We want to add a hand-pushed reel lawn mower with a grass catcher to the range. It's for people with small, flat lawns who'd rather not own an engine or a battery. It will be sold in the 18 inch class, and we plan on 30,000 a year. It gets used on dry grass and lives in a shed, and it has to go through a 700 mm garden gate. One person should be able to lift it over a step, so keep it under 17 kg without clippings.

The lawn has to look even, so I don't want more than 36 mm of walking between one blade's cut and the next. Owners should be able to cut anywhere from 25 mm to 50 mm in a few steps, changed without tools and always level from side to side. The blades must not be driven when the mower is pulled back, and it should turn without dragging a wheel. The gap between reel and knife has to go down to 0.1 mm or less, and the owner should be able to reset it with ordinary spanners and a strip of paper. Hitting a twig must not upset that setting.

Allow for a 200 N shove along the handle when the grass is thick. The grip should rest between 850 and 1,000 mm above the ground at every cutting height. The upper part of the handle must come off by hand for boxing and winter storage. The catcher should carry 3 kg of clippings and lift off for emptying.

---

**What the push has to do**

The hardest case is a 200 N shove with one wheel doing all the driving, as in a turn. I take the whole 200 N as forward force, which covers every handle angle. The other loads are 30 N of clippings and whatever a twig does to the knife.

**Getting a cut every 36 mm**

The reel must sweep grass down and back onto a fixed knife, so it turns the same way as the wheels, only faster. A plain outside gear pair would turn it the wrong way. A chain turns it the right way but needs tensioning and its own guard. A ring gear inside each wheel turns its pinion the right way and hides within the rim.

With 254 mm wheels, a 75-tooth ring and a 15-tooth pinion give a ratio of 5. Five blades then cut every π × 254 / (5 × 5) = 31.9 mm. Four blades would give 39.9 mm, which misses the target.

The reel is 145 mm across and 457 mm long. Each blade twists through 120 degrees while the blades stand 72 degrees apart, so the next one starts cutting before the last has finished.

At module 2.5 the worst tooth load is 200 × 127 / 93.75 = 271 N. Over a 16 mm face, with a form factor of 0.45, that is about 15 MPa. Polypropylene yields at about 30 MPa at room temperature, so it carries a single shove, and wheel and ring gear are one moulding. Repeated loads and a hot shed lower that limit, so the life of the teeth isn't shown yet.

**Driving forward only, one wheel at a time**

Each pinion runs free on the shaft and has a three-tooth ratchet in its hub. A flat pawl, 19 mm long, slides in a slot across the 14.9 mm shaft, so one end always stands out. Going forward, a steep face catches it; going back, curved ramps push it to and fro. Sprung pawls would also work, but add small springs among the clippings.

The pawl is 19 − 2 × 8.2 = 2.6 mm longer than the ratchet's inner circle is wide, so one end always reaches in among the teeth. Two separate clutches let the wheels turn at different speeds. Pinions and pawls are pressed from powder and sintered, since each can be formed along one axis.

**Setting height without disturbing the gears**

Moving the wheels up and down on the frame would change the 75 mm gear centres. Instead the frame tips about the wheel axis on a rear roller. The knife edge lies 105 mm behind that axis, so raising the roller lowers the cut.

The roller hangs on two arms. A knob on each side has a metal pilot that enters one of five notches in the side plate. The notches carry the load and keep both sides level. Three turns of each knob free the arms. The frame tips from 7.3 degrees up to 10.6 degrees down, for cuts of 57, 50, 43, 35 and 25 mm. A notch for 19 mm would let the grip rest at 837 mm even with the rear tube in its upper holes, 13 mm too low.

**A knife that gives way and comes back**

Moving the reel to set the gap would also upset the gears, so the knife moves. It is riveted under a 3 mm steel bar that rocks on two pivots. A spring at each end, specified for 200 N, presses the back of the bar down. An M6 bolt and lock nut behind each spring is the stop.

The spring acts 22 mm from the pivot and the bolt 50 mm, so 200 × (1 − 22/50) = 112 N seats the bar on each pivot and takes out its play. One turn of the nut moves the gap by 1 × 11.4/50 = 0.23 mm.

A twig can rock the bar by 5 degrees, which opens the gap to about 1 mm. The springs then return it to the flat bolt heads. Anything thicker that the blades cannot shear stops the reel.

**Frame and handle**

Two stamped side plates of 3 mm S235 hold everything, tied by 14 mm cross tubes tapped at both ends. A cast-iron frame would need thicker walls and weigh more. A pressed 1 mm shield covers the reel.

The handle swings on posts in the plates and rests on the rear cross tube. A rigid handle would lift and drop with every bump. Because the frame tips with the cut, the side plates have three pairs of holes for the rear tube, to correct the grip height. Bolts there would need a spanner at each change, so a knurled thumb screw at each end holds the tube.

The handle is 19 × 1.2 mm tube. With both hands at the centre, each leg sees at most 100 N × 190 mm at its bolt holes. The section modulus there falls to about 152 mm³, so that is roughly 125 MPa in S235. Two hand knobs on each side release the upper handle.

**How 30,000 a year shapes the pieces**

- Plates, arms, spiders and the cutter bar are stamped. Shield, wheel covers and bearing housings are pressed from DC01, with rounded bends.
- The reel has an S355 shaft, S235 spiders and C45 blades. It is welded, hardened and straightened, then journals and blades are ground between the same centres, so the cutting cylinder runs true to the bearings.
- The C45 knife is hardened, then ground on its own bar.
- Wheels, hub caps, knobs and the catcher floor are moulded with draft. Tyres are TPE, cored from the side.
- Axles, posts and step bolts are cold headed; axles and step bolts get rolled threads.
- The catcher is fabric sewn round a 6 mm wire frame, with a ribbed PP floor.
- Bearings (6002), wave springs, clips, rivets, bolts, thumb screws and nuts are bought in standard sizes.

**Putting it together**

The reel, the knife with its bar, and the two side plates are built up first. Reel, cross tubes, shield and lower handle go onto the right plate, and the left plate slides on over its bearing. The cutter bar is lifted in against its springs, then come the arms and roller. Pawls, pinions and wheels follow from outside. The knife is set, each clutch is tried, and the upper handle and catcher go on last.

**Check against the brief**

- 18 inch class: met, 457 mm.
- 700 mm gate: met, 636 mm over the tyres and hub caps.
- Under 17 kg: estimated at 14.8 kg, to be weighed.
- 36 mm between cuts: met, 31.9 mm.
- 25 to 50 mm cut, no tools, level: met, 25 to 57 mm in five steps.
- No drive backward, free turning: met by the two ratchets; wear to be tested.
- Gap of 0.1 mm or less: set at 0.05 mm with two 10 mm spanners and a strip of paper, about a fifth of a turn of the nut from touching. Bending of the bar at mid-span under the cut is to be tested.
- Setting survives a twig: to be tested.
- 200 N push: to be tested on the whole mower; the sums above leave ring teeth and handle tube below yield in a single push. Fatigue of the warm teeth, and of the tube at its bolt holes, has to be worked out before release; a shortfall would call for a stronger plastic or a thicker tube. Leaning on the grip is harsher: 50 N square to the handle puts 50 × 1,054/54 = 980 N on the rear tube, so denting there needs a test.
- Grip at 850 to 1,000 mm: met with the rear tube in the right holes. At the lowest cut the posts are 122 mm up and the handle stands at 47.4 degrees on the upper holes, so the grip rests at 122 + 1,054 × sin 47.4° = 898 mm. The other four cuts give 893 to 982 mm: 57 mm takes the lower holes, 50 and 43 mm the middle ones, and 35 mm the upper ones. The owner has to move the tube to suit, by hand, with two thumb screws. A test has to show that these still tie the plates firmly and don't shake loose. The handle floats up from its rest in use, but the brief asks where it rests.
- Upper handle off by hand: met, four knobs.
- Catcher: lifting off is met, since it comes out of open hooks once its strap is unhooked; the 3 kg load is to be tested.

Some weak spots remain. At the lowest cut, with the rear tube in its middle holes and the handle let go, the catcher's heel touches the lawn; the upper holes, which that cut needs anyway, lift it clear. The handle bolts pass through plain tube without sleeves, so they suit hand tightening only. Some roller bushes may sit loose in their pipe, though the arms keep them in. The gears are shielded from clippings but not sealed against water.

design.py (build123d, millimetres) builds the pieces and their assembly, and ends with product, the parts list, where each made piece names the folder of its shop programs. Its other words: bodies: what moves as one, the first standing still; joins: how the copies of a body hold; joints: a tree, each at 0 in the pose drawn; holds_by: the pair that keeps a setting, or hand, or load; stops: copies that meet at the end of a range; loops: pins that close a linkage; couples: gears, screws, belts and cables; followers: pushed along until they touch; rolls: how it runs on the floor; springs: their two ends; order: each copy with the way it comes from, and how far; show: about six seconds of the product at work; comes_out: pulls right out; along: threaded on before the wire is fixed; pushed: stays until it is moved on; carries: the load of its use; yearly: how many are made in a year; spec: the ratings, loads, sizes and flows of such a product. Part 1 of 2:

FILE: design.py
"""Hand-pushed reel lawn mower, 18 inch, with a grass catcher."""

from functools import cache
from math import acos, asin, cos, degrees, pi, radians, sin, tan

from build123d import *


def polar(r, angle):
    return Vector(r * cos(radians(angle)), r * sin(radians(angle)))


# Places in side view are (rearward, up) from the wheel axis. Names ending in _X are distances from the mower's middle.
# Wheels and gears
WHEEL_R, TYRE_X, TYRE_W, GROOVES, GROOVE_FLANK, GROOVE_DEPTH, POCKETS = 127, 274, 44, 64, 30, 1.5, 32
RIM_R, SKIRT_R, SKIRT_W, WEB_Z, HUB_R, HUB_X, HUB_L, CAP_R, SPOKES, GUSSET_R = 100.6, 104.5, 6, 24, 10.5, 264, 42, 32, 8, 50
STRETCH, FLANGE_H, FLANGE_W, KEYS, KEY_W = 2.5, 2, 3, 4, 10  # what holds the tyre on its rim
MODULE, RING_TEETH, PINION_TEETH, BACKLASH, PINION_X, PINION_W, PINION_HUB, PINION_BORE = 2.5, 75, 15, 0.4, 266.5, 16, 30, 15
RATCHET_IN, RATCHET_OUT, RATCHET_W, RAMP_FROM, PAWL_L, PAWL_W, PAWL_T, PAWL_OUT = 8.2, 11.8, 9, 45, 19, 8, 4, 1.7
CLIP_D, CLIP_T, CLIP_GROOVE = 12, 1.3, 1.35  # DIN 6799 size 12
AXLE_D, AXLE_L, AXLE_THREAD, AXLE_HEX, AXLE_COLLAR = 14, 54, 18, 22, 3.6  # M10
COVER_R, COVER_T, COVER_STEP, COVER_BOSS, COVER_H = 101, 1, 3, 42, 10.5
DRAFT = tan(radians(0.6))
# Reel and knife
CUT_W, REEL_R, BLADES, BLADE_W, BLADE_T, BEVEL, TWIST, BLADE_ANGLE = 457, 72.5, 5, 22, 3.1, 45, 120, 69.5  # a 3 mm blade is 3.1 square to the axis
BLADE_LAND, SPIDERS, SPIDER_PITCH, SPIDER_R = 0.5, 5, 106, 62
LEAD = CUT_W * 360 / TWIST
CENTRES, REEL_ANGLE = MODULE * (RING_TEETH - PINION_TEETH) / 2, -15
REEL = polar(CENTRES, REEL_ANGLE)
SHAFT_D, JOURNAL_D, BEARING_D, BEARING_W, SHAFT_X, CENTRE_D = 18, 15, 32, 9, 296, 4  # sealed bearing 6002
JOURNAL_FIT, HOUSING_BORE, PINION_JOURNAL = JOURNAL_D + 0.01, BEARING_D + 0.01, PINION_BORE - 0.1  # k5, H7 and a running fit
WAVE_H = 1.2  # a wave spring behind each outer ring takes up the error in the frame's width
HOUSING_R, HOUSING_L, HOUSING_T, SHAFT_HOLE, RIVET_R, RIVET_HOLE, RIVET_ANGLES = 32, 10.5, 1.5, 26, 25, 4.1, (0, 120, 240)
SHAFT_CLIP_X, SLOT_X, SLOT_L, SLOT_W = PINION_X + RATCHET_W + PINION_W + 0.3, PINION_X + RATCHET_W / 2, 12.4, 4.2
KNIFE_GAP, KNIFE_W, KNIFE_HOLE, KNIFE_YIELD, BAR_ANGLE = 0.05, 42, 5.2, 5, 20  # at the lowest cut the knife still rises 9 degrees from its edge
EDGE = REEL + polar(REEL_R + KNIFE_GAP, -63)
KNIFE_LAND, KNIFE_STEP, KNIFE_BEVEL = 12, 0.2, 60  # the ground land behind the edge, and the ground front face
KNIFE_RIVETS = [Vector(31, KNIFE_STEP, 61 * (k - 3.5)) for k in range(8)]
# Places on the cutter bar are (back across the knife, up) from its edge. The spring stands nearer to the pivot than the adjusting bolt,
# so 110 of its 200 N seat the ear on the pivot, in the sense in which the cut also presses it
BAR_FRONT, WING_END, LIP_AT, LIP_L, LIP_ANGLE, RELIEF_W = 20, 68, 52, 86, 40, 4
EAR, EAR_R, EAR_HOLE, ADJUST_AT, TAB_L, PIN_D = Vector(8, 28), 11.5, 11, 58, 25, 8
SPRING_X, SPRING_AT, SPRING_L, SPRING_FREE, SPRING_D, SPRING_WIRE = 240, 30, 36, 44, 16, 2.5
PIVOT = EDGE + EAR.rotate(Axis.Z, BAR_ANGLE)
# Frame
T, SHIELD_T, PLATE_X, PLAY = 3, 1, 256, 0.3
OUT_X, FRONT_TIE_X, ROLLER_X = PLATE_X + T, PLATE_X - SHIELD_T, PLATE_X - T
BEARING_X, BAR_TOP = PLATE_X - WAVE_H - BEARING_W, KNIFE_STEP + T
TAB_UNDER = BAR_TOP + SPRING_L
AXLE_CLIP = HUB_X + HUB_L + 2.9 - OUT_X - COVER_T
SHOULDER_D, STEP_L, STEP_THREAD, STEP_HEX, STEP_HEAD = EAR_HOLE - 0.1, T + 2 * PLAY, 14, 16, 4.5  # step bolt M8
POST_D, POST_SEAT, POST_L, POST_CLIP, POST_GROOVE = 10, 10.5, 16, 8.2, 1.05  # for DIN 6799 size 8
TIE_D, TIE_WALL, TIE_BOLT, TIE_DRILL, TIE_HOLE, TIE_THREAD, TIE_ANGLE = 14, 4, 8, 6.8, 8.5, 22, 135  # cross tubes
FRONT_TIE, SHIELD_SCREW, SHIELD_HOLE = polar(31, TIE_ANGLE), Vector(-22, 48), 4.5
NOSE, NOSE_R, SHIELD_SLOPE, SHIELD_LOW, SHIELD_REAR, SHIELD_X = Vector(-40, 54), 30, 26.5, 9, 87, 245
RIBS, RIB_W, RIB_H, PANEL_X, PANEL_L, PANEL_DEPTH, STEP_X, STEP_W = (-130, -51, 51, 130), 27, 2, 148, 88, 5, 94, 114
# Roller
ROLLER_R, ROLLER_WALL, BUSH_X, BUSH_L, BUSH_RIM = 25, 2.4, ROLLER_X - 1, 20, 3  # the end play lets the pipe grow in the sun
ARM, ARM_L, CLAMP_L, CLAMP_ANGLE, NOTCH_D, PILOT_L = Vector(195, -50), 90, 55, 97, 11, 2.5
NOTCHES = [-31, -15.5, 0, 15.5, 35]  # the arms' angles for cuts of 57, 50, 43, 35 and 25 mm
ARM_ANGLE, OVERRUN = degrees(asin((ROLLER_R - WHEEL_R - ARM.Y) / ARM_L)), degrees((NOTCH_D - 6) / 2 / CLAMP_L)
ROLLER, CLAMP = ARM + polar(ARM_L, ARM_ANGLE), ARM + polar(CLAMP_L, ARM_ANGLE + CLAMP_ANGLE)
# Handle: places are (across, along the handle) from the posts
POST, HANDLE_ANGLE, SWING, EYE_D, STOP_HEAD, STOP_SPACER = Vector(114, 16), 46, 30, 10.5, 13, 5
TUBE_D, TUBE_WALL, BEND_R, GRIP_D, GRIP_WALL, SOCKET_D, SOCKET_L = 19, 1.2, 45, 28, 5.5, 22, 54
CROSSBAR, HANDLE_L, LEG_LEAN, TUBE_LEAN, FOOT_EYE, FOOT_FLAT, SADDLE_T = 351, 1054, 16.5, 3.3, 14, 30, 2.5
KNEE = Vector(PLATE_X - PLAY - TUBE_D / 2, 60)
UP_LEG, OUT_LEG, UP_TUBE = polar(1, 90 + LEG_LEAN), polar(1, LEG_LEAN), polar(1, 90 - TUBE_LEAN)
CORNER = KNEE + UP_LEG * ((CROSSBAR - KNEE.Y) / UP_LEG.Y)
KNOBS = [CORNER - UP_LEG * d for d in (38, 104)]
LAP, ELBOW = (CORNER + UP_LEG * d for d in (-118, 12))
TUBE_FOOT, SADDLE_TOP, SOCKET, TOP_BOLT, BUTT, GRIP_END, SHOULDER = (ELBOW + UP_TUBE * d for d in (-4, 34, 293, 319, 333, 525, 552))
TOP_CORNER = Vector(147, HANDLE_L)
SOCKET_WALL = 1.3  # leaves room for the tube's coat
# The rear cross tube is the handle's lower stop. Its lower holes are for high cuts and short users, its upper ones for low cuts
LOW_TIE, REAR_TIE, HIGH_TIE = (POST + Vector(d, -(TUBE_D + TIE_D) / 2).rotate(Axis.Z, HANDLE_ANGLE + tilt) for d, tilt in ((70, -9), (54, 0), (66, 12)))
TOP_STOP = POST + Vector(46, (TUBE_D + STOP_HEAD) / 2).rotate(Axis.Z, HANDLE_ANGLE + SWING)  # a screw's head is its upper stop
KNOB_D, KNOB_H, KNOB_SPAN, WING_T, WASHER_T, BOLT_HOLE = 16, 20, 36, 9, 1.6, 6.6
CLAMP_SPAN, INSERT_L = 50, 9  # the height knobs, which turn clear of the rear tube's, and the insert of every knob
NECK, NECK_L, STUD_L = 6.2, 2.4, 18  # square neck of ISO 8678 M6, and the height knobs' studs
# Catcher: places are (rearward, up) from its hooks
HOOK, BAG_ANGLE, BAG_X, WIRE_L, BAG_L, WIRE_D, CLOTH_T, FOLD_R = Vector(228, 49), 16.5, 265, 252, 277, 6, 1, 2.5
FLOOR, FLOOR_ANGLE, FLOOR_L, FLOOR_TONGUE, FLOOR_T, FLOOR_H, FLOOR_RIBS = Vector(-12, -37), -11, 282, 56, 2, 20, 4
BORDER_FROM, BORDER_TO, BORDER_H, HEM, CORNER_LAP, WINDOW_W = 42, 236, 34, 16, 25, 142
HOOK_L, HOOK_W, HOOK_WIRE, HOOK_MOUTH, STRAP_W, STRAP_LAP, SLIDER_AT, CRIMP = 57, 36, 3.5, 5.5, 20, 0.65, 92, 6
BAR_R, BAR_RISE, BAR_PITCH = 1.2, 0.8, 5.6  # the slider's three bars
SLIDER_Y = STRAP_LAP + 0.6 * CLOTH_T + BAR_R + BAR_RISE
STRAP_TOP, STRAP_END = POST + polar(CROSSBAR, HANDLE_ANGLE), HOOK + Vector(WIRE_L, CRIMP).rotate(Axis.Z, BAG_ANGLE)
STRAP_L, STRAP_ANGLE = (STRAP_END - STRAP_TOP).length, -Vector(1, 0).get_angle(STRAP_END - STRAP_TOP)

ON_FLOOR = (Align.CENTER, Align.CENTER, Align.MIN)
CUT = Mode.SUBTRACT


def handed(part, hand):
    return part if hand > 0 else mirror(part, Plane.XZ)


def both_sides(points):
    return [*points, *(Vector(-p.X, p.Y, p.Z) for p in reversed(points))]


def turned(points, radii=0):
    """A solid of revolution about z from (radius, z) corners."""
    with BuildPart() as body:
        with BuildSketch(Plane.XZ):
            add(outline(points, radii))
        revolve(axis=Axis.Z)
    return body.part


def outline(points, radii=0):
    """A face inside the corners, each rounded by its radius."""
    radii = radii if isinstance(radii, list) else [radii] * len(points)
    face = Face(Wire.make_polygon(points))
    for point, r in zip(points, radii):
        if r:
            face = face.fillet_2d(r, [face.vertices().sort_by_distance(Vector(point))[0]])
    return face if face.normal_at().Z > 0 else -face


def ribbon(points, radii, t):
    """The section of a sheet of thickness t along a rounded centre line."""
    with BuildSketch() as section:
        with BuildLine():
            FilletPolyline(points, radius=radii)
        trace(line_width=t)
    return section.sketch


def draped(*turns):
    """The section of cloth led round each (x, y, radius) in turn: leftward round a positive radius, rightward round a negative one."""
    with BuildSketch() as section:
        with BuildLine():
            run = None
            for (*a, ra), (*b, rb) in zip(turns, turns[1:]):
                span = Vector(*b) - Vector(*a)
                right = span.normalized().rotate(Axis.Z, degrees(asin((ra - rb) / span.length)) - 90)
                if run:
                    TangentArc(run @ 1, Vector(*a) + right * ra, tangent=run % 1)
                run = Line(Vector(*a) + right * ra, Vector(*b) + right * rb)
        trace(line_width=CLOTH_T)
    return section.sketch


def route(points, radius):
    with BuildLine() as path:
        FilletPolyline(points, radius=radius)
    return path.wire()


def piped(path, d, wall=0):
    with BuildPart() as pipe:
        with BuildSketch(Plane(path @ 0, z_dir=path % 0)):
            Circle(d / 2)
            if wall:
                Circle(d / 2 - wall, mode=CUT)
        sweep(path=path)
    return pipe.part


# ---- Wheels and drive
def tooth(teeth, inner, outer, grow):
    """An involute tooth on the x axis, 20 degrees pressure angle, fatter by grow on each flank."""
    pitch = MODULE * teeth / 2
    base = pitch * cos(radians(20))

    def flank(r, way):
        angles = [acos(min(base / v, 1)) for v in (pitch, r)]
        roll = [tan(a) - a for a in angles]
        return polar(r, way * degrees(pi / 2 / teeth + roll[0] - roll[1] + grow / pitch))

    start = max(inner, base)
    with BuildSketch() as shape:
        with BuildLine():
            for way in (1, -1):
                Spline([flank(start + (outer - start) * k / 4, way) for k in range(5)])
            Line(flank(outer, 1), flank(outer, -1))
            Polyline(flank(start, 1), flank(inner - 1, 1), flank(inner - 1, -1), flank(start, -1))
        make_face()
    return shape.sketch


@cache
def make_tyre():  # its bore is drawn as moulded, and stretches over the rim
    bore, seat, recess = RIM_R - STRETCH, TYRE_W - FLANGE_W, RIM_R + FLANGE_H + PLAY
    with BuildPart() as groove:
        with BuildSketch(Plane.YZ.offset(WHEEL_R - 2.5)):
            add(ribbon([(-12, -2), (-14, 8), (14, TYRE_W - 8), (12, TYRE_W + 2)], 7, 0.5))
        extrude(amount=3, taper=-GROOVE_FLANK)
        Cylinder(WHEEL_R - GROOVE_DEPTH, 3 * TYRE_W, mode=CUT)
    with BuildPart() as tyre:
        add(turned([(bore + seat * DRAFT, 0), (WHEEL_R, 0), (WHEEL_R, TYRE_W), (recess + 0.1, TYRE_W), (recess, seat), (bore, seat)], [0, 4, 4, 0, 0, 0]))
        with BuildSketch():  # keyways
            with PolarLocations(RIM_R - 1, KEYS):
                Rectangle(2 * (FLANGE_H + 1), KEY_W + 0.5)
        extrude(amount=seat + 0.5, taper=0.6, mode=CUT)
        with BuildSketch(Plane.XY.offset(TYRE_W)):  # cored from the outer side
            with PolarLocations(0, POCKETS):
                add(outline([(105, -8.6), (121, -10.2), (121, 10.2), (105, 8.6)], 2))
        extrude(amount=4 - TYRE_W, taper=0.6, mode=CUT)
        with PolarLocations(0, GROOVES, 180 / GROOVES):
            add(groove.part, mode=CUT)
    return tyre.part


@cache
def make_wheel():
    tip, root = MODULE * (RING_TEETH / 2 - 0.7), MODULE * (RING_TEETH / 2 + 1.25)
    step, top, hub = -2.5, WEB_Z + 3, HUB_X - TYRE_X
    lean, depth, seat = (WEB_Z - step) * DRAFT, TYRE_W - top, TYRE_W - FLANGE_W
    with BuildPart() as gap:
        for z, grow in ((WEB_Z, 0), (step, lean)):
            with BuildSketch(Plane.XY.offset(z)):
                add(tooth(RING_TEETH, tip, root + grow, BACKLASH / 4 + grow))
        loft(ruled=True)
    with BuildPart() as gussets:  # they carry side forces from the spokes into the hub, and pass inside the pinion
        with BuildSketch(Plane.XY.offset(WEB_Z)):
            with PolarLocations((HUB_R - 2 + GUSSET_R) / 2, SPOKES):
                Rectangle(GUSSET_R - HUB_R + 2, 2.2)
        extrude(amount=hub + 2 - WEB_Z, taper=0.6)
        add(turned([(0, WEB_Z), (GUSSET_R, WEB_Z), (GUSSET_R - 1, WEB_Z - 3), (HUB_R + 1.5, hub + 3), (0, hub + 3)]), mode=Mode.INTERSECT)
    with BuildPart() as wheel:
        add(turned([(0, hub), (HUB_R, hub), (HUB_R + 0.4, WEB_Z), (tip, WEB_Z), (tip + lean, step), (SKIRT_R - 2.5, step),
                    (SKIRT_R - 2.4, -SKIRT_W), (SKIRT_R - 0.1, -SKIRT_W), (SKIRT_R, 0), (RIM_R, 0), (RIM_R, seat), (RIM_R + FLANGE_H, seat), (RIM_R + FLANGE_H, TYRE_W),
                    (root + 0.6, TYRE_W), (root + 0.3, top), (CAP_R + 2.7, top), (CAP_R + 2.4, TYRE_W - 2),
                    (CAP_R - 0.3, TYRE_W - 2), (CAP_R - 0.8, TYRE_W - 4), (CAP_R, TYRE_W - 5.2), (CAP_R - 0.2, top),  # bead for the cap
                    (HUB_R + 0.2, top), (HUB_R, hub + HUB_L), (0, hub + HUB_L)], [0, 0, 1, *[0] * 18, 1.5, 0, 0]))
        add(gussets.part)
        with PolarLocations(0, RING_TEETH):
            add(gap.part, mode=CUT)
        with BuildSketch(Plane.XY.offset(seat)):  # keys
            with PolarLocations(RIM_R + 0.25, KEYS):
                Rectangle(FLANGE_H + 0.5, KEY_W)
        extrude(amount=top + 2 - seat)
        with BuildSketch(Plane.XY.offset(top)):
            with PolarLocations((CAP_R + RIM_R) / 2, SPOKES):
                Rectangle(RIM_R - CAP_R - 3, 2)
        extrude(amount=depth - 4, taper=0.6)
        Hole((AXLE_D + PLAY) / 2)
    return wheel.part


def make_hub_cap():
    r = CAP_R - 1.1
    with BuildPart() as cap:
        add(turned([(r - 1, -3), (r + 0.9, -3), (r + 0.9, -3.4), (r - 0.1, -6.5), (r - 1, -6.5)]))
        Box(3 * CAP_R, 14, 20, mode=Mode.INTERSECT)  # two barbs, so that the wheel's ring gives by going oval
        add(turned([(0, 0), (0, 2), (CAP_R + 3.5, 2), (CAP_R + 3.6, 0), (r, 0), (r - 0.1, -6.5), (r - 1.6, -6.5), (r - 1.7, 0)]))
    return cap.part


def cover_form(inset):
    """What lies above the wheel cover's underside (inset 0) or its top face (inset COVER_T)."""
    lap = inset * 0.25
    return turned([(0, inset), (COVER_BOSS - lap, inset), (COVER_BOSS + 6 - lap, COVER_STEP + inset), (COVER_R - inset, COVER_STEP + inset),
                   (COVER_R - inset, COVER_H + 10), (0, COVER_H + 10)], [0, 4 - inset, 3 + inset, 5 - inset, 0, 0])


# Axle, reel shaft, and the front tube's bolt twice, so that one cover serves both sides
COVER_HOLES = [(Vector(0, 0), 10.5), (Vector(CENTRES, 0), 22), *((polar(FRONT_TIE.length, way * (TIE_ANGLE - REEL_ANGLE)), TIE_HOLE + 0.5) for way in (1, -1))]


def make_wheel_cover():
    with BuildPart() as cover:
        add(cover_form(0))
        add(cover_form(COVER_T), mode=CUT)
        split(bisect_by=Plane.XY.offset(COVER_H), keep=Keep.BOTTOM)
        for at, d in COVER_HOLES:
            with Locations(at):
                Hole(d / 2)
    return cover.part


def make_stub_axle():
    with BuildPart() as axle:
        add(turned([(0, -AXLE_THREAD), (4.2, -AXLE_THREAD), (5, 0.8 - AXLE_THREAD), (5, 0), (AXLE_D / 2, 0), (AXLE_D / 2, AXLE_CLIP), (CLIP_D / 2, AXLE_CLIP),
                    (CLIP_D / 2, AXLE_CLIP + CLIP_GROOVE), (AXLE_D / 2, AXLE_CLIP + CLIP_GROOVE), (AXLE_D / 2, AXLE_L - 0.8), (AXLE_D / 2 - 0.8, AXLE_L), (0, AXLE_L)]))
        with BuildSketch():
            RegularPolygon(AXLE_HEX / 2, 6, major_radius=False)
        extrude(amount=AXLE_COLLAR)
    return axle.part


def make_pinion(hand):  # the ratchet lies in a hub, so that the bore runs under the whole width of the teeth; greased
    root, tip = MODULE * (PINION_TEETH / 2 - 1.25), MODULE * (PINION_TEETH / 2 + 1)
    foot, head = (polar(r, -degrees(asin((PAWL_T / 2 + 0.15) / r))) for r in (RATCHET_IN, RATCHET_OUT))
    with BuildPart() as pinion:
        with BuildSketch(Plane.XY.offset(RATCHET_W)):
            Circle(root)
            with PolarLocations(0, PINION_TEETH):
                add(tooth(PINION_TEETH, root, tip, -BACKLASH / 4))
            fillet([v for v in vertices() if abs(Vector(v).length - root) < 0.01 and v.Y], 0.6)
            Circle(PINION_BORE / 2, mode=CUT)
        extrude(amount=PINION_W)
        with BuildSketch() as ratchet:  # three teeth: a driving face, a dwell and an evenly rising ramp each
            with BuildLine():
                for turn in (0, 120, 240):
                    ramp, end = polar(RATCHET_OUT, turn + RAMP_FROM), foot.rotate(Axis.Z, turn + 120)
                    RadiusArc(ramp, head.rotate(Axis.Z, turn), RATCHET_OUT)
                    ThreePointArc(ramp, (ramp.normalized() + end.normalized()).normalized() * (RATCHET_IN + RATCHET_OUT) / 2, end)
                    Line(end, head.rotate(Axis.Z, turn + 120))
            make_face()
            fillet(vertices(), 0.5)
        Cylinder(PINION_HUB / 2, RATCHET_W, align=ON_FLOOR)
        extrude(ratchet.sketch, RATCHET_W, dir=(0, 0, 1), mode=CUT)
    return handed(pinion.part, hand)


def make_pawl():
    end = [Vector(PAWL_L / 2, -PAWL_T / 2), Vector(PAWL_L / 2, 0.6 - PAWL_T / 2), Vector(PAWL_L / 2 - 3, PAWL_T / 2)]
    with BuildPart() as pawl:
        with BuildSketch():
            Polygon(*end, *(-p for p in end), align=None)
        extrude(amount=PAWL_W / 2, both=True)
    return pawl.part


def make_dust_washer():
    bore, top = JOURNAL_D / 2 + 0.15, PINION_X - BEARING_X - BEARING_W - 0.4
    return turned([(bore, 0), (9.7, 0), (9.9, top - 2), (15, top - 2), (15, top), (bore + top * DRAFT, top)])


# ---- Reel and knife
def make_reel_shaft():  # each bearing slips over the pinion's journal to its seat; the reel is ground between the centre holes
    r, seat = PINION_JOURNAL / 2, JOURNAL_FIT / 2
    half = [(SHAFT_D / 2, BEARING_X), (seat, BEARING_X), (seat, PLATE_X), (r, PLATE_X), (r, SHAFT_CLIP_X), (CLIP_D / 2, SHAFT_CLIP_X), (CLIP_D / 2, SHAFT_CLIP_X + CLIP_GROOVE),
            (r, SHAFT_CLIP_X + CLIP_GROOVE), (r, SHAFT_X - 1), (r - 1, SHAFT_X), (CENTRE_D / 2, SHAFT_X), (0, SHAFT_X - CENTRE_D / 2 / tan(radians(30)))]
    with BuildPart() as shaft:
        add(turned(half + [(x, -z) for x, z in reversed(half)]))
        with BuildSketch(Plane.YZ):  # pawl slots
            with Locations((0, SLOT_X), (0, -SLOT_X)):
                SlotOverall(SLOT_L, SLOT_W, rotation=90)
        extrude(amount=SHAFT_D, both=True, mode=CUT)
    return shaft.part


def make_spider():
    slot = REEL_R - BLADE_W - 1  # the blade's inner edge seats in the slot's round corners
    arm = [Vector(x, y - BLADE_T / 2) for x, y in ((SPIDER_R, -7.5), (SPIDER_R, -2.1), (slot, -2.1), (slot, 2.1), (SPIDER_R, 2.1), (SPIDER_R, 7.5))]
    corners = [p.rotate(Axis.Z, 360 / BLADES * k) for k in range(BLADES) for p in (*arm, polar(22, 180 / BLADES - 4))]
    with BuildPart() as spider:
        with BuildSketch():
            add(outline(corners, [2, 1.5, 1.5, 1.5, 1.5, 2, 12] * BLADES))
            Circle(SHAFT_D / 2 + 0.1, mode=CUT)
        extrude(amount=T / 2, both=True)
    return spider.part


def twisted(section, length):
    """The section drawn along the reel's left-hand helix, centred on z = 0."""
    turn = length * 360 / LEAD
    return Solid.extrude_linear_with_rotation(Pos(0, 0, -length / 2) * Rot(0, 0, turn / 2) * section, (0, 0, 0), (0, 0, length), -turn)

@cache
def make_blade():
    land, back = polar(REEL_R, -degrees(BLADE_LAND / REEL_R)), REEL_R - BLADE_W  # the land is ground on the finished reel, between centres
    heel = REEL_R - T * (1 - BLADE_LAND / BLADE_T) / tan(radians(BEVEL))
    trim = [(max(Vector(back, y).rotate(Axis.Z, -z * 360 / LEAD).X for y in (0, -BLADE_T)), z) for z in range(-240, 241, 20)]
    with BuildPart() as blade:
        add(twisted(outline([(back - 6, -BLADE_T), (heel, -BLADE_T), land, (REEL_R, 0), (back - 6, 0)]), CUT_W))
        with BuildSketch(Plane.XZ):  # the inner edge is trimmed along the press's stroke
            with BuildLine():
                Spline(trim)
                Polyline(trim[-1], (0, trim[-1][1]), (0, trim[0][1]), trim[0])
            make_face()
        extrude(amount=REEL_R, both=True, mode=CUT)
    return blade.part

def housing_form(inset, bore=HOUSING_BORE):
    """What lies under the bearing housing's inner face (inset 0) or its outer one (inset HOUSING_T)."""
    r, far = bore / 2 + inset, HOUSING_R + 10
    return turned([(0, -10), (far, -10), (far, inset), (r, inset), (r, HOUSING_L + 3 + inset), (0, HOUSING_L + 3 + inset)], [0, 0, 0, 3 - inset, 2.5 + inset, 0])


def make_bearing_housing():  # a flanged collar, which slides onto the bearing with its side plate
    with BuildPart() as housing:
        add(housing_form(HOUSING_T))
        add(housing_form(0), mode=CUT)
        Cylinder(HOUSING_R, HOUSING_L, align=ON_FLOOR, mode=Mode.INTERSECT)  # the cup's bottom is trimmed off
        with PolarLocations(RIVET_R, 3):
            Hole(RIVET_HOLE / 2)
    return housing.part


def make_bed_knife():  # riveted under the cutter bar and ground on it; the two are one spare part
    with BuildPart() as knife:
        with BuildSketch():
            add(outline([(0, 0), (T / tan(radians(KNIFE_BEVEL)), -T), (KNIFE_W, -T), (KNIFE_W, KNIFE_STEP), (KNIFE_LAND, KNIFE_STEP), (KNIFE_LAND, 0)]))
        extrude(amount=CUT_W / 2, both=True)
        with Locations([Plane(at, z_dir=(0, 1, 0)) for at in KNIFE_RIVETS]):
            Hole(KNIFE_HOLE / 2)
    return knife.part


@cache
def make_cutter_bar():
    low, ear_x, knee = BAR_TOP - T / 2, PLATE_X - PLAY - T / 2, BAR_TOP + T
    lip = Vector(LIP_AT, low)
    ledge = [EAR + (Vector(x, TAB_UNDER) - EAR).rotate(Axis.Z, -KNIFE_YIELD) for x in (WING_END, EAR.X - EAR_R - 1)]  # stops under the spring's tab
    with BuildPart() as bar:
        with BuildSketch(Plane.ZY.offset(-BAR_FRONT)):  # wings, turned up into ears
            add(ribbon([(-ear_x, knee), (-ear_x, low), (ear_x, low), (ear_x, knee)], 1.5 * T - 0.001, T))
        extrude(amount=BAR_FRONT - WING_END)
        with BuildSketch(Plane.XZ):  # reliefs beside the lip
            with Locations((LIP_AT + 16, 0)):
                Rectangle(40, CUT_W - RELIEF_W)
                with GridLocations(0, CUT_W - RELIEF_W, 1, 2):
                    SlotOverall(46, RELIEF_W)
        extrude(amount=-knee, mode=CUT)
        with BuildSketch():  # knife seat, and the lip that throws the clippings over the roller
            add(ribbon([(BAR_FRONT, low), lip, lip + polar(LIP_L, LIP_ANGLE)], 1.5 * T, T))
        extrude(amount=CUT_W / 2 - RELIEF_W, both=True)
        for x in (ear_x, -ear_x):
            with BuildSketch(Plane.XY.offset(x)):
                add(outline([(BAR_FRONT, knee), (WING_END, knee), *ledge, EAR + (-EAR_R, -7), (BAR_FRONT, knee + T)], [0, 0, 3, 10, 10, 3]))
                with Locations(EAR):
                    Circle(EAR_HOLE / 2, mode=CUT)
            extrude(amount=T / 2, both=True)
        with BuildSketch(Plane.XZ):
            with Locations([(at.X, at.Z) for at in KNIFE_RIVETS]):
                Circle(KNIFE_HOLE / 2)
            with Locations([(SPRING_AT, x) for x in (SPRING_X, -SPRING_X)]):
                Circle((PIN_D - 0.05) / 2)
            with Locations([(ADJUST_AT, x) for x in (SPRING_X, -SPRING_X)]):  # the bar lifts off the bolts' heads as the knife gives, and seats on them again
                Circle(BOLT_HOLE / 2)
        extrude(amount=-knee, mode=CUT)
    return bar.part


def make_knife_spring():
    return sleeve(SPRING_D - 2 * SPRING_WIRE, SPRING_D, SPRING_L)


# ---- Frame
@cache
def make_side_plate(hand):
    bar = Pos(EDGE) * Rot(0, 0, BAR_ANGLE)
    notch, root, tab_w = WIRE_D / 2 + 0.4, TAB_UNDER + 2 * T, WING_END - SPRING_AT + SPRING_D / 2
    tab_at = WING_END - tab_w / 2
    edge = [(NOSE.X - 3, 2), NOSE + (0, 0), (-6, 71), (60, 52), TOP_STOP + (-4, 14), HIGH_TIE + (8, 13), (203, 46), HOOK + (-14, 12), HOOK + (-notch, 12),
            HOOK + (-notch, 0.4 - notch), HOOK + (notch, 0.4 - notch), HOOK + (notch, 16), HOOK + (13, 16), (262, -33), ARM + (3, -12), (122, -77), (62, -60), (-18, -20)]
    slot = [ARM_ANGLE + CLAMP_ANGLE + turn for turn in NOTCHES]
    with BuildPart() as plate:
        with BuildSketch():
            add(outline(edge, [20, NOSE_R, 15, 40, 13, 15, 8, 4, 3, WIRE_D / 2, WIRE_D / 2, 3, 5, 15, 15, 30, 40, 30]))
            for places, d in (([(0, 0)], 10.2), ([FRONT_TIE, LOW_TIE, REAR_TIE, HIGH_TIE], TIE_HOLE), ([SHIELD_SCREW], SHIELD_HOLE), ([REEL], SHAFT_HOLE),
                              ([PIVOT, ARM, TOP_STOP], 8.2), ([POST], POST_SEAT - 0.05), ([REEL + polar(RIVET_R, REEL_ANGLE + a) for a in RIVET_ANGLES], RIVET_HOLE),
                              ([ARM + polar(CLAMP_L, a) for a in slot], NOTCH_D)):  # the height knob's pilot enters one of five notches
                with Locations(places):
                    Circle(d / 2, mode=CUT)
            SlotArc(Edge.make_circle(CLAMP_L, Plane(ARM), slot[0], slot[-1]), BOLT_HOLE, mode=CUT)
            with Locations(bar * Pos(tab_at, root - 14.5)):  # window from which the tab for spring and adjuster is bent
                RectangleRounded(tab_w + 7, 36, 1.5, mode=CUT)
            with Locations(bar * Pos(tab_at, root + 2)):
                Rectangle(tab_w, 4)
        extrude(amount=T)
        with BuildSketch(Plane(bar * Plane.YZ.offset(tab_at).location)):
            add(ribbon([(root + 2, T / 2), (TAB_UNDER + T / 2, T / 2), (TAB_UNDER + T / 2, -TAB_L)], 1.5 * T, T))
        extrude(amount=tab_w / 2, both=True)
        with BuildSketch(Plane(bar * Plane((ADJUST_AT, TAB_UNDER, SPRING_X - PLATE_X), x_dir=(1, 0, 0), z_dir=(0, 1, 0)).location)):
            SlotOverall(BOLT_HOLE + 3, BOLT_HOLE)  # the adjusting bolt swings with the bar
        extrude(amount=T, mode=CUT)
    return handed(plate.part, hand)


@cache
def shield_form(inset):
    """What lies under the shield's top face (inset 0) or its underside (inset SHIELD_T)."""
    slope = Plane((0, NOSE.X, NOSE.Y), x_dir=(1, 0, 0), z_dir=(0, -sin(radians(SHIELD_SLOPE)), cos(radians(SHIELD_SLOPE))))
    low = NOSE + polar(80, 267.5)

    def profile(shift, length=165):
        rear = NOSE + polar(length, SHIELD_SLOPE)
        return offset(outline([low, NOSE, rear, (rear.X, low.Y)], [0, NOSE_R, 0, 0]), shift, kind=Kind.INTERSECTION)

    def on_crown(part):
        box = part.bounding_box()
        return [f for f in part.faces() if f.center().Z > box.min.Z + 0.1 and f.center().Y < box.max.Y - 0.1]

    def ends(part):
        return [e for f in part.faces().filter_by(Axis.X) for e in f.edges() if e.center().Z > low.Y + 5 and e.center().Y < part.bounding_box().max.Y - 0.1]

    def hollow(plane, width, length):
        with BuildPart() as tool:
            with BuildSketch(plane.offset(-inset)):
                RectangleRounded(width + inset, length + inset, 9 + inset / 2)
            extrude(amount=16, taper=-37)
            fillet(tool.faces().sort_by(Axis(plane.origin, plane.z_dir))[0].edges(), 3 + inset)
        return tool.part

    with BuildPart() as form:
        with BuildSketch(Plane.YZ):
            add(profile(-inset))
        extrude(amount=PLATE_X + 10, both=True)
        with BuildSketch(Plane.XY.offset(-50)):
            plan = both_sides([Vector(SHIELD_X - inset, 150), Vector(SHIELD_X - inset, 9), Vector(PLATE_X - inset, -10), Vector(PLATE_X - inset, -60)])
            add(outline(plan, [0, 15 + inset, 15 - inset, 0, 0, 15 - inset, 15 + inset, 0]))
        extrude(amount=250, mode=Mode.INTERSECT)
        box = form.part.bounding_box()
        fillet([e for e in form.edges() if abs(e.center().X) > SHIELD_X - 2 and e.center().Z > low.Y + 5 and e.center().Y < box.max.Y - 0.1
                and e.bounding_box().size.Y > 0.1], 6 - inset)
        with BuildPart(mode=Mode.PRIVATE) as rib:
            with BuildSketch(Plane.YZ):
                add(profile(RIB_H - inset, 50))
            extrude(amount=RIB_W / 2 + 2 - inset, both=True)
            fillet(ends(rib.part), 6 - inset)
        with Locations([(x, 0, 0) for x in RIBS]):
            add(rib.part)
        add(hollow(slope.shift_origin(slope.from_local_coords((0, PANEL_L - 70))).offset(-PANEL_DEPTH), 2 * PANEL_X, 140), mode=CUT)
        fillet(form.edges(Select.NEW), 2.5 - inset)
        for x in (STEP_X, -STEP_X):
            add(hollow(Plane(slope.location * Pos(x, 142, -7) * Rot(-15, 0, 0)), STEP_W, 90), mode=CUT)
            fillet([e for e in form.edges(Select.NEW) if e.center().Y < box.max.Y - 0.1], 2.5 - inset)
    return form.part


SHIELD_HOLES = [(FRONT_TIE, TIE_HOLE), (SHIELD_SCREW, SHIELD_HOLE + 0.5)]


@cache
def make_shield():
    with BuildPart() as shield:
        add(shield_form(0))
        add(shield_form(SHIELD_T), mode=CUT)
        with BuildSketch(Plane.YZ):  # the skirts' lower edge
            add(outline([(-60, SHIELD_LOW), (-10, SHIELD_LOW), (-6, 44), (45, 80), (100, 80), (100, 140), (-60, 140)], [0, 8, 15, 0, 0, 0, 0]))
            for at, d in SHIELD_HOLES:
                with Locations(at):
                    Circle(d / 2, mode=CUT)
        extrude(amount=PLATE_X + 5, both=True, mode=Mode.INTERSECT)
        with BuildSketch():  # rear corners cut away for the handle
            add(outline(both_sides([Vector(220, SHIELD_REAR), Vector(220, 60), Vector(PLATE_X + 5, 26), Vector(PLATE_X + 5, -60)]), [2, 3, 0, 0, 0, 0, 3, 2]))
        extrude(amount=150, mode=Mode.INTERSECT)
    return shield.part


def make_cross_tube(half):  # tapped at both ends
    bores = ((TIE_BOLT, 0), (TIE_BOLT, TIE_THREAD), (TIE_DRILL, TIE_THREAD), (TIE_DRILL, TIE_THREAD + 4.4), (TIE_D - 2 * TIE_WALL, TIE_THREAD + 4.7))
    end = [(d / 2, half - depth) for d, depth in bores]
    return turned([(TIE_D / 2, half), *end, *((r, -z) for r, z in reversed(end)), (TIE_D / 2, -half)])


def make_step_bolt():  # M8
    tip = -STEP_L - STEP_THREAD
    with BuildPart() as bolt:
        add(turned([(0, 0), (SHOULDER_D / 2, 0), (SHOULDER_D / 2, -STEP_L), (4, -STEP_L), (4, tip + 0.7), (3.3, tip), (0, tip)]))
        with BuildSketch():
            RegularPolygon(STEP_HEX / 2, 6, major_radius=False)
        extrude(amount=STEP_HEAD)
    return bolt.part


POST_PROFILE = [(0, -2.5), (8, -2.5), (8, 0), (POST_SEAT / 2, 0), (POST_SEAT / 2, T), (POST_D / 2, T + 0.2), (POST_D / 2, POST_CLIP), (4, POST_CLIP),
                (4, POST_CLIP + POST_GROOVE), (POST_D / 2, POST_CLIP + POST_GROOVE), (POST_D / 2, POST_L - 0.6), (POST_D / 2 - 0.6, POST_L), (0, POST_L)]


def make_handle_post():  # knurled under its head
    return turned(POST_PROFILE)


def make_height_arm():
    eyes = [Vector(0, 0), Vector(ARM_L, 0), polar(CLAMP_L, CLAMP_ANGLE)]
    with BuildPart() as arm:
        with BuildSketch():
            Polygon(*eyes, align=None)
            offset(amount=12)
            for eye, d in zip(eyes, (SHOULDER_D + PLAY, TIE_HOLE, 5.95)):  # pivot, roller, and the seat of an M6 stud
                with Locations(eye):
                    Circle(d / 2, mode=CUT)
        extrude(amount=T / 2, both=True)
    return arm.part


def make_roller():  # a length of pipe
    with BuildPart() as roller:
        Cylinder(ROLLER_R, 2 * (BUSH_X - BUSH_RIM))
        Hole(ROLLER_R - ROLLER_WALL)
    return roller.part


def make_roller_bush():  # pressed into the pipe and shut in by the arm, on which its boss bears; it runs on the axle
    bore, hub, plug, rim = TIE_D / 2 + 0.15, TIE_D / 2 + 2.4, ROLLER_R - ROLLER_WALL + 0.1, -BUSH_RIM
    with BuildPart() as bush:
        add(turned([(bore, 0), (hub + 1, 0), (hub + 1.5, rim + 2), (ROLLER_R - 0.1, rim + 2), (ROLLER_R, rim), (plug, rim), (plug - 10 * DRAFT, rim - 10), (plug - 0.8, rim - 12),
                    (plug - 2, rim - 12), (plug - 2.2, rim), (hub, rim), (hub - 0.2, -BUSH_L), (bore + BUSH_L * DRAFT, -BUSH_L)]))
        with BuildSketch(Plane.XY.offset(rim)):
            with PolarLocations((hub + plug - 2) / 2, 6):
                Rectangle(plug - hub, 1.4)
        extrude(amount=-10, taper=0.6)
    return bush.part


CLAMP_INSERT = [(0, -PILOT_L), (NOTCH_D / 2 - 0.8, -PILOT_L), (NOTCH_D / 2 - 0.15, 0.7 - PILOT_L), (NOTCH_D / 2 - 0.15, 0), (7.5, 0), (7.5, WASHER_T),
                (5, WASHER_T), (5, WASHER_T + INSERT_L), (0, WASHER_T + INSERT_L)]
INSERT_GROOVE = (8.6, WASHER_T + 4, WASHER_T + 6)


def make_clamp_insert():  # the height knob's knurled nut: its pilot enters a notch, and its flange clamps the plate
    d, low, high = INSERT_GROOVE
    with BuildPart() as insert:
        add(turned(CLAMP_INSERT))
        with Locations((0, 0, low)):
            add(sleeve(d, 14, high - low), mode=CUT)
        Hole(3)
    return insert.part


# ---- Handle
TAPER_L = 1.2 * TUBE_D
LOWER_PATH = both_sides([Vector(KNEE.X, -FOOT_EYE), KNEE, CORNER])
UPPER_PATH = both_sides([BUTT, SHOULDER, TOP_CORNER])
GRIP_PATH = both_sides([GRIP_END, SHOULDER, TOP_CORNER])


def flattened(length):
    """A tube's end along +y, pressed flat against its +x side, with the taper back to round."""
    wide, thick = pi * (TUBE_D - TUBE_WALL) / 2 + TUBE_WALL, 2 * TUBE_WALL
    with BuildPart() as end:
        for inset, mode in ((0, Mode.ADD), (thick - 0.4, CUT)):
            with BuildSketch(Plane.XZ.offset(-length)):
                with Locations(((TUBE_D - thick) / 2, 0)):
                    RectangleRounded(thick - inset - 0.1, wide - inset - 0.1, 0.08)
            with BuildSketch(Plane.XZ.offset(-length - TAPER_L)):
                RectangleRounded(TUBE_D - inset - 0.2, TUBE_D - inset - 0.2, (TUBE_D - inset) / 2 - 0.2)
            loft(ruled=True, mode=mode)
        with Locations(((TUBE_D - thick) / 2, length / 2)):
            Box(thick, length, wide)
    return end.part


def bolt_hole(at, along, d=BOLT_HOLE):
    return Solid.make_cylinder(d / 2, 32, Plane(at - along * 16, z_dir=along))


@cache
def make_lower_handle():
    with BuildPart() as handle:
        add(piped(route(both_sides([LOWER_PATH[0] + (0, FOOT_FLAT + TAPER_L), KNEE, CORNER]), BEND_R), TUBE_D, TUBE_WALL))
        for flip in (0, 180):
            with Locations(Rot(0, flip, 0)):
                add(flattened(FOOT_FLAT).moved(Pos(LOWER_PATH[0])))
                add([bolt_hole(Vector(KNEE.X, 0), Vector(1, 0), EYE_D), *(bolt_hole(at, OUT_LEG) for at in KNOBS)], mode=CUT)
    return handle.part


def along_saddle(section, extra=0):
    """The section swept up the lower handle's leg (+y) and round the elbow into the middle tube; +z is outward."""
    elbow = Vector(0, (ELBOW - LAP).length)
    top = elbow + Vector(0, (SADDLE_TOP - ELBOW).length + extra).rotate(Axis.X, LEG_LEAN + TUBE_LEAN)
    return Solid.sweep((Plane.XZ.offset(extra) * section).face(), route([Vector(0, -extra), elbow, top], BEND_R))


SADDLE_HOLES = [(at - LAP).length for at in KNOBS]


def make_saddle():
    with BuildSketch() as section:
        Circle(TUBE_D / 2 + SADDLE_T)
        Circle(TUBE_D / 2, mode=CUT)
        split(bisect_by=Plane.ZX.offset(1))
    with BuildPart() as saddle:
        add(along_saddle(section.sketch))
        with BuildSketch():
            with Locations([(0, y) for y in SADDLE_HOLES]):
                RectangleRounded(BOLT_HOLE, BOLT_HOLE, 0.6)
        extrude(amount=TUBE_D, mode=CUT)
    return saddle.part


def pierced_tube(d, wall, length, hole_at):
    with BuildPart() as tube:
        add(sleeve(d - 2 * wall, d, length))
        add(bolt_hole(Vector(0, 0, hole_at), Vector(1, 0)), mode=CUT)
    return tube.part


MIDDLE_TUBE = (TUBE_D, TUBE_WALL, (BUTT - TUBE_FOOT).length, (TOP_BOLT - TUBE_FOOT).length)
SOCKET_TUBE = (SOCKET_D, SOCKET_WALL, SOCKET_L, (TOP_BOLT - SOCKET).length)


def make_middle_tube():
    return pierced_tube(*MIDDLE_TUBE)


def make_upper_loop():
    return piped(route(UPPER_PATH, BEND_R), TUBE_D, TUBE_WALL)


def make_socket():
    return pierced_tube(*SOCKET_TUBE)


def make_grip():  # its bore is drawn as extruded, and stretches over the tube
    return piped(route(GRIP_PATH, BEND_R), GRIP_D, GRIP_WALL)


def make_knob(span, insert):
    with BuildPart() as knob:
        with BuildSketch(Plane.XY.offset(KNOB_H)):
            Circle(KNOB_D / 2)
        extrude(amount=-KNOB_H, taper=1)
        with BuildSketch(Plane.XY.offset(KNOB_H)):
            RectangleRounded(span, WING_T, 3)
        extrude(amount=-14, taper=1)
        fillet([e for e in knob.edges(Select.NEW) if e.center().Z < KNOB_H - 1], 1)
        with BuildSketch(Plane.XY.offset(KNOB_H)):  # cored wings
            with GridLocations(span / 2 + 6, 0, 2, 1):
                RectangleRounded(span / 2 - 10, WING_T - 4.4, 1.2)
        extrude(amount=-11.5, taper=1, mode=CUT)
        with BuildSketch(Plane.XY.offset(INSERT_L)):
            Circle(4.8)
        extrude(amount=KNOB_H, taper=-1, mode=CUT)
        add(insert, mode=CUT)  # it reaches the foot, so that the clamp's load passes through metal only
        Hole(3.5)
    return knob.part


def make_wing_knob():
    return make_knob(KNOB_SPAN, knob_insert())


def make_height_knob():
    return make_knob(CLAMP_SPAN, Pos(0, 0, -WASHER_T) * make_clamp_insert())


# ---- Catcher
WIRE_PATH = both_sides([Vector(BAG_X - 22, 0), Vector(BAG_X, 0), Vector(BAG_X, WIRE_L), Vector(21, WIRE_L), Vector(8, WIRE_L, CRIMP)])  # the crimp centres the hook
WRAP, CURL = WIRE_D / 2 + 0.6 * CLOTH_T, (WIRE_D + HOOK_WIRE) / 2 + PLAY
HOOK_ANGLE = STRAP_ANGLE + degrees(asin(CURL / HOOK_L))


def frame_path():
    return route(WIRE_PATH, [7, 15, *[7.5] * 4, 15, 7])


def make_catcher_frame():
    return piped(frame_path(), WIRE_D)


def make_side_border():
    seam = [(CLOTH_T, -BORDER_H, 0), (CLOTH_T + FOLD_R, 2 - HEM, -FOLD_R)]
    with BuildPart() as border:
        with BuildSketch():
            add(draped(*seam, (0, 0, WRAP), *((-x, y, r) for x, y, r in reversed(seam))))
        extrude(amount=(BORDER_TO - BORDER_FROM) / 2, both=True)
    return border.part


def make_rear_border():
    hem, on_wire = WRAP - 1.3 * CLOTH_T, Rot(0, 0, BAG_ANGLE) * Pos(WIRE_L, 0)
    ridge = (BAG_L - CLOTH_T - FOLD_R + (WRAP - FOLD_R) * sin(radians(BAG_ANGLE))) / cos(radians(BAG_ANGLE)) - WIRE_L
    foot = Vector(ridge, WRAP - FOLD_R) + Vector(FOLD_R, -24).rotate(Axis.Z, -BAG_ANGLE)
    with BuildPart() as border:
        with BuildSketch(on_wire):
            add(draped((26, hem, 0), (14, hem - FOLD_R, FOLD_R), (0, 0, -WRAP), (ridge, WRAP - FOLD_R, -FOLD_R), (foot.X, foot.Y, 0)))
        extrude(amount=BAG_X - CORNER_LAP, both=True)
        with Locations(on_wire):  # the hook's window, which parts the hem
            Box(42, 14, WINDOW_W, mode=CUT)
            with Locations((0, hem + 0.65 * CLOTH_T)):
                Box(60, 6, WINDOW_W, align=(Align.CENTER, Align.MAX, Align.CENTER), mode=CUT)
    return border.part


def make_rear_mesh():
    under = FLOOR + Vector(0, -CLOTH_T / 2).rotate(Axis.Z, FLOOR_ANGLE)
    heel = under + polar((BAG_L - under.X) / cos(radians(FLOOR_ANGLE)), FLOOR_ANGLE)
    with BuildPart() as mesh:
        with BuildSketch():
            add(ribbon([(BAG_L, 78), heel, heel - polar(30, FLOOR_ANGLE)], FOLD_R, CLOTH_T))
        extrude(amount=BAG_X - 6, both=True)
    return mesh.part

def make_side_mesh(hand):
    rear = BAG_L - CLOTH_T
    top = [Vector(u, v).rotate(Axis.Z, BAG_ANGLE) for u, v in ((BORDER_FROM, -HEM), (WIRE_L - 8, -HEM), (WIRE_L + 8, 0), (WIRE_L + 28, 2))]
    low = [FLOOR + polar(u, FLOOR_ANGLE) for u in (FLOOR_L - 8, FLOOR_TONGUE)]
    with BuildPart() as mesh:
        with BuildSketch(Plane.XZ):
            add(ribbon([(0, 0), (rear, 0), (rear, -CORNER_LAP)], 6, CLOTH_T))
        extrude(amount=120, both=True)
        with BuildSketch():
            add(outline([*top, (BAG_L, top[-1].Y), (BAG_L, low[0].Y), *low]))
        extrude(amount=30, both=True, mode=Mode.INTERSECT)
    return handed(mesh.part, hand)

def make_catcher_floor():
    x, length = BAG_X - CLOTH_T / 2, FLOOR_L - FLOOR_TONGUE
    with BuildPart() as floor:
        with BuildSketch():
            add(outline(both_sides([Vector(CUT_W / 2, 0), Vector(CUT_W / 2, FLOOR_TONGUE), Vector(x, FLOOR_TONGUE), Vector(x, FLOOR_L)]), [8, 3, 0, 0, 0, 0, 3, 8]))
        extrude(amount=FLOOR_T)
        with BuildSketch(Plane.XY.shift_origin((0, FLOOR_TONGUE + length / 2, 0))):  # walls to sew to
            with GridLocations(2 * x - FLOOR_T, 0, 2, 1):
                Rectangle(FLOOR_T, length)
        extrude(amount=FLOOR_H, taper=0.6)
        with BuildSketch(Plane.XY.shift_origin((0, FLOOR_TONGUE + length / 2, 0))):  # ribs, which carry the load to the walls
            with GridLocations(0, (length - 8) / (FLOOR_RIBS - 1), 1, FLOOR_RIBS):
                Rectangle(2 * x - FLOOR_T, 1.5)
        extrude(amount=FLOOR_H - 1, taper=0.6)
    return floor.part


def hook_path():
    """The tips close to less than the frame's wire, which snaps past them."""
    nose, mouth, wide = (HOOK_L**2 - CURL**2) ** 0.5 + CURL, -HOOK_MOUTH - HOOK_WIRE, HOOK_W / 2
    half = [Vector(25, mouth - 2.5, wide), Vector(33, mouth, wide), Vector(nose - 12, -2 * CURL, 2.2), Vector(nose, -2 * CURL, 2.2), Vector(nose, 0, 2.2),
            Vector(nose - 12, 0, 2.2), Vector(33, 0, wide), Vector(0, 0, wide)]
    radii = [5, 5, CURL - 0.05, CURL - 0.05, 5, 5, 5]
    return route([*half, *(Vector(p.X, p.Y, -p.Z) for p in reversed(half))], radii + radii[::-1])


def make_hook():
    return piped(hook_path(), HOOK_WIRE)


def make_strap():  # its tail hangs in line with the loop
    lap, inner = STRAP_LAP, BAR_R + 0.6 * CLOTH_T
    crossbar, eye = (0, 0, -TUBE_D / 2 - 0.6 * CLOTH_T), (STRAP_L - HOOK_L, 0, -HOOK_WIRE / 2 - 0.6 * CLOTH_T)

    def woven(way, ends, middle):
        return [(SLIDER_AT + k * way * BAR_PITCH, SLIDER_Y + (-BAR_RISE if k else BAR_RISE), way * (ends if k else -middle)) for k in (-1, 0, 1)]

    with BuildPart() as strap:
        with BuildSketch():  # the loaded run pinches the tail on the slider's middle bar
            add(draped((52, -lap, 0), (28, -lap - 3, 3), crossbar, (-13.5, -4.6, 3), (-21, 0, -1.6), (-13.5, 4.6, 3), crossbar, (28, lap + 3, 3),
                       *woven(1, inner, inner + 2 * lap), eye, *woven(-1, inner + 2 * lap, inner), (40, -30, 0)))
        extrude(amount=STRAP_W / 2, both=True)
    return strap.part


def make_slider():
    with BuildPart() as slider:
        with BuildSketch():
            with GridLocations(0, STRAP_W + 3.6, 1, 2):
                RectangleRounded(2 * (BAR_PITCH + BAR_R), 3, 0.6)
        extrude(amount=2.2, both=True, taper=1)
        with BuildSketch(Plane.XZ):
            with GridLocations(BAR_PITCH, 0, 3, 1):
                SlotOverall(2 * (BAR_R + BAR_RISE), 2 * BAR_R, rotation=90)
        extrude(amount=STRAP_W / 2 + 1, both=True)
    return slider.part


# ---- Standard parts
def sleeve(bore, outside, length):
    return turned([(bore / 2, 0), (outside / 2, 0), (outside / 2, length), (bore / 2, length)])


def nut(d, flats, height, collar=0):
    with BuildPart() as body:
        with BuildSketch():
            RegularPolygon(flats / 2, 6, major_radius=False)
        extrude(amount=height)
        if collar:
            Cylinder(0.45 * flats, height + collar, align=ON_FLOOR)
        Hole(d / 2)
    return body.part


def knob_insert():
    with BuildPart() as insert:
        add(nut(6, 10, INSERT_L))
        with Locations((0, 0, INSERT_L / 2 - 1)):
            add(sleeve(8.6, 14, 2), mode=CUT)
    return insert.part


def hex_bolt(d, length, flats, height):
    with BuildPart() as bolt:
        with BuildSketch():
            RegularPolygon(flats / 2, 6, major_radius=False)
        extrude(amount=height)
        with Locations((0, 0, -length)):
            Cylinder(d / 2, length, align=ON_FLOOR)
    return bolt.part


def round_bolt(d, length, head, height, dome=0.85):
    return turned([(0, height), (head / 2, height), (head / 2, 0), (d / 2, 0), (d / 2, -length), (0, -length)], [0, dome * height, 0, 0, 0, 0])


def thumb_screw(d, length, head, rim, height):
    return turned([(0, height), (head / 2, height), (head / 2, height - rim), (d, height - rim), (d, 0), (d / 2, 0), (d / 2, -length), (0, -length)])


def carriage_bolt(length):
    with BuildPart() as bolt:
        add(round_bolt(6, length, 14, 3.3))
        with BuildSketch():
            RectangleRounded(NECK, NECK, 0.6)
        extrude(amount=-NECK_L)
    return bolt.part


def rivet(d, grip):
    r, h = 0.87 * d, 0.6 * d
    return turned([(0, h), (r, h), (r, 0), (d / 2, 0), (d / 2, -grip), (r, -grip), (r, -grip - h), (0, -grip - h)], [0, 0.95 * h, 0, 0, 0, 0, 0.95 * h, 0])


def e_clip(groove, outside, t):
    with BuildPart() as clip:
        add(sleeve(groove, outside, t))
        Box(outside, 0.85 * groove, 3 * t, align=(Align.MIN, Align.CENTER, Align.CENTER), mode=CUT)
    return clip.part


# ---- Places
def point(at, x=0):
    return [x, at.X, WHEEL_R + at.Y]


def heading(angle):
    return [0, cos(radians(angle)), sin(radians(angle))]


def side(s, x, at=Vector(0, 0), turn=0, way=1):
    """A place in side view, x from the middle on the right (s = 1) or the left; z points outward, or inward if way is -1."""
    return Plane(point(at, s * x), x_dir=heading(turn), z_dir=(s * way, 0, 0)).location


def on_bar(along, up, x, way=1):
    return side(1, 0, EDGE, BAR_ANGLE) * Plane((along, up, x), x_dir=(1, 0, 0), z_dir=(0, way, 0)).location


def on_handle(s, at=Vector(0, 0), along=Vector(0, 0, 1), turn=0):
    return HANDLE * Rot(0, 90 - 90 * s, 0) * Plane(at, x_dir=(0, 0, 1) if along.Z == 0 else (1, 0, 0), z_dir=along).location * Rot(0, 0, turn)


HANDLE, BAG = Pos(point(POST)) * Rot(HANDLE_ANGLE, 0, 0), Pos(point(HOOK)) * Rot(BAG_ANGLE, 0, 0)
STRAP = side(1, 0, STRAP_TOP, STRAP_ANGLE)
SIDES = (-1, 1)

if __name__ == "__main__":
    tyre, wheel, cap, cover, axle, pawl = make_tyre(), make_wheel(), make_hub_cap(), make_wheel_cover(), make_stub_axle(), make_pawl()
    dust, spider, blade, housing, spring = make_dust_washer(), make_spider(), make_blade(), make_bearing_housing(), make_knife_spring()
    step_bolt, post, arm, middle, socket = make_step_bolt(), make_handle_post(), make_height_arm(), make_middle_tube(), make_socket()
    saddle, bush, clamp_insert = make_saddle(), make_roller_bush(), make_clamp_insert()
    knob, clamp_knob, insert, border, washer = make_wing_knob(), make_height_knob(), knob_insert(), make_side_border(), sleeve(6.4, 12, WASHER_T)
    clip12, lock6, lock8, tie_bolt = e_clip(CLIP_D, 23, CLIP_T), nut(6, 10, 5.2, 1.8), nut(8, 13, 6.8, 2.4), hex_bolt(TIE_BOLT, 20, 13, 5.3)
    inner = TUBE_D / 2
    assembly = Compound(children=[
        side(-1, PLATE_X) * make_side_plate(-1),  # Left side plate-1
        side(1, PLATE_X) * make_side_plate(1),  # Right side plate-1
        Pos(0, 0, WHEEL_R) * make_shield(),  # Shield-1
        *[side(s, OUT_X, SHIELD_SCREW) * round_bolt(4, 10, 7.6, 2.2) for s in SIDES],  # Shield screw
        *[side(s, FRONT_TIE_X, SHIELD_SCREW, way=-1) * nut(4, 7, 3.2, 1.8) for s in SIDES],  # Shield nut
        side(1, 0, FRONT_TIE) * make_cross_tube(FRONT_TIE_X),  # Front cross tube-1
        side(1, 0, REAR_TIE) * make_cross_tube(PLATE_X),  # Rear cross tube-1
        *[side(s, x, at) * tie_bolt for x, at in ((OUT_X + COVER_T, FRONT_TIE), (PLATE_X, ROLLER)) for s in SIDES],  # Tube bolt
        *[side(s, OUT_X, REAR_TIE) * thumb_screw(TIE_BOLT, 20, 30, 8, 18) for s in SIDES],  # Tube knob
        *[side(s, PLATE_X, REEL, REEL_ANGLE, -1) * housing for s in SIDES],  # Bearing housing
        *[side(s, OUT_X, REEL + polar(RIVET_R, REEL_ANGLE + a)) * rivet(4, T + HOUSING_T) for s in SIDES for a in RIVET_ANGLES],  # Housing rivet
        *[side(s, BEARING_X, REEL) * chamfer(sleeve(21, BEARING_D, BEARING_W).edges().filter_by(GeomType.CIRCLE), 0.3) for s in SIDES],  # Bearing outer ring
        *[side(s, BEARING_X, REEL) * sleeve(JOURNAL_D, 20.4, BEARING_W) for s in SIDES],  # Bearing inner ring
        *[side(s, BEARING_X + BEARING_W, REEL) * sleeve(26.5, 31.7, WAVE_H) for s in SIDES],  # Wave spring
        side(1, 0, REEL, REEL_ANGLE) * make_reel_shaft(),  # Reel shaft-1
        *[side(1, x, REEL, BLADE_ANGLE - x * 360 / LEAD) * spider for x in [SPIDER_PITCH * (k - SPIDERS // 2) for k in range(SPIDERS)]],  # Spider
        *[side(1, 0, REEL, BLADE_ANGLE + 360 / BLADES * k) * blade for k in range(BLADES)],  # Blade
        *[side(s, BEARING_X + BEARING_W, REEL) * dust for s in SIDES],  # Dust washer
        *[side(1, s * SLOT_X, REEL + polar(PAWL_OUT, REEL_ANGLE), REEL_ANGLE) * pawl for s in SIDES],  # Pawl
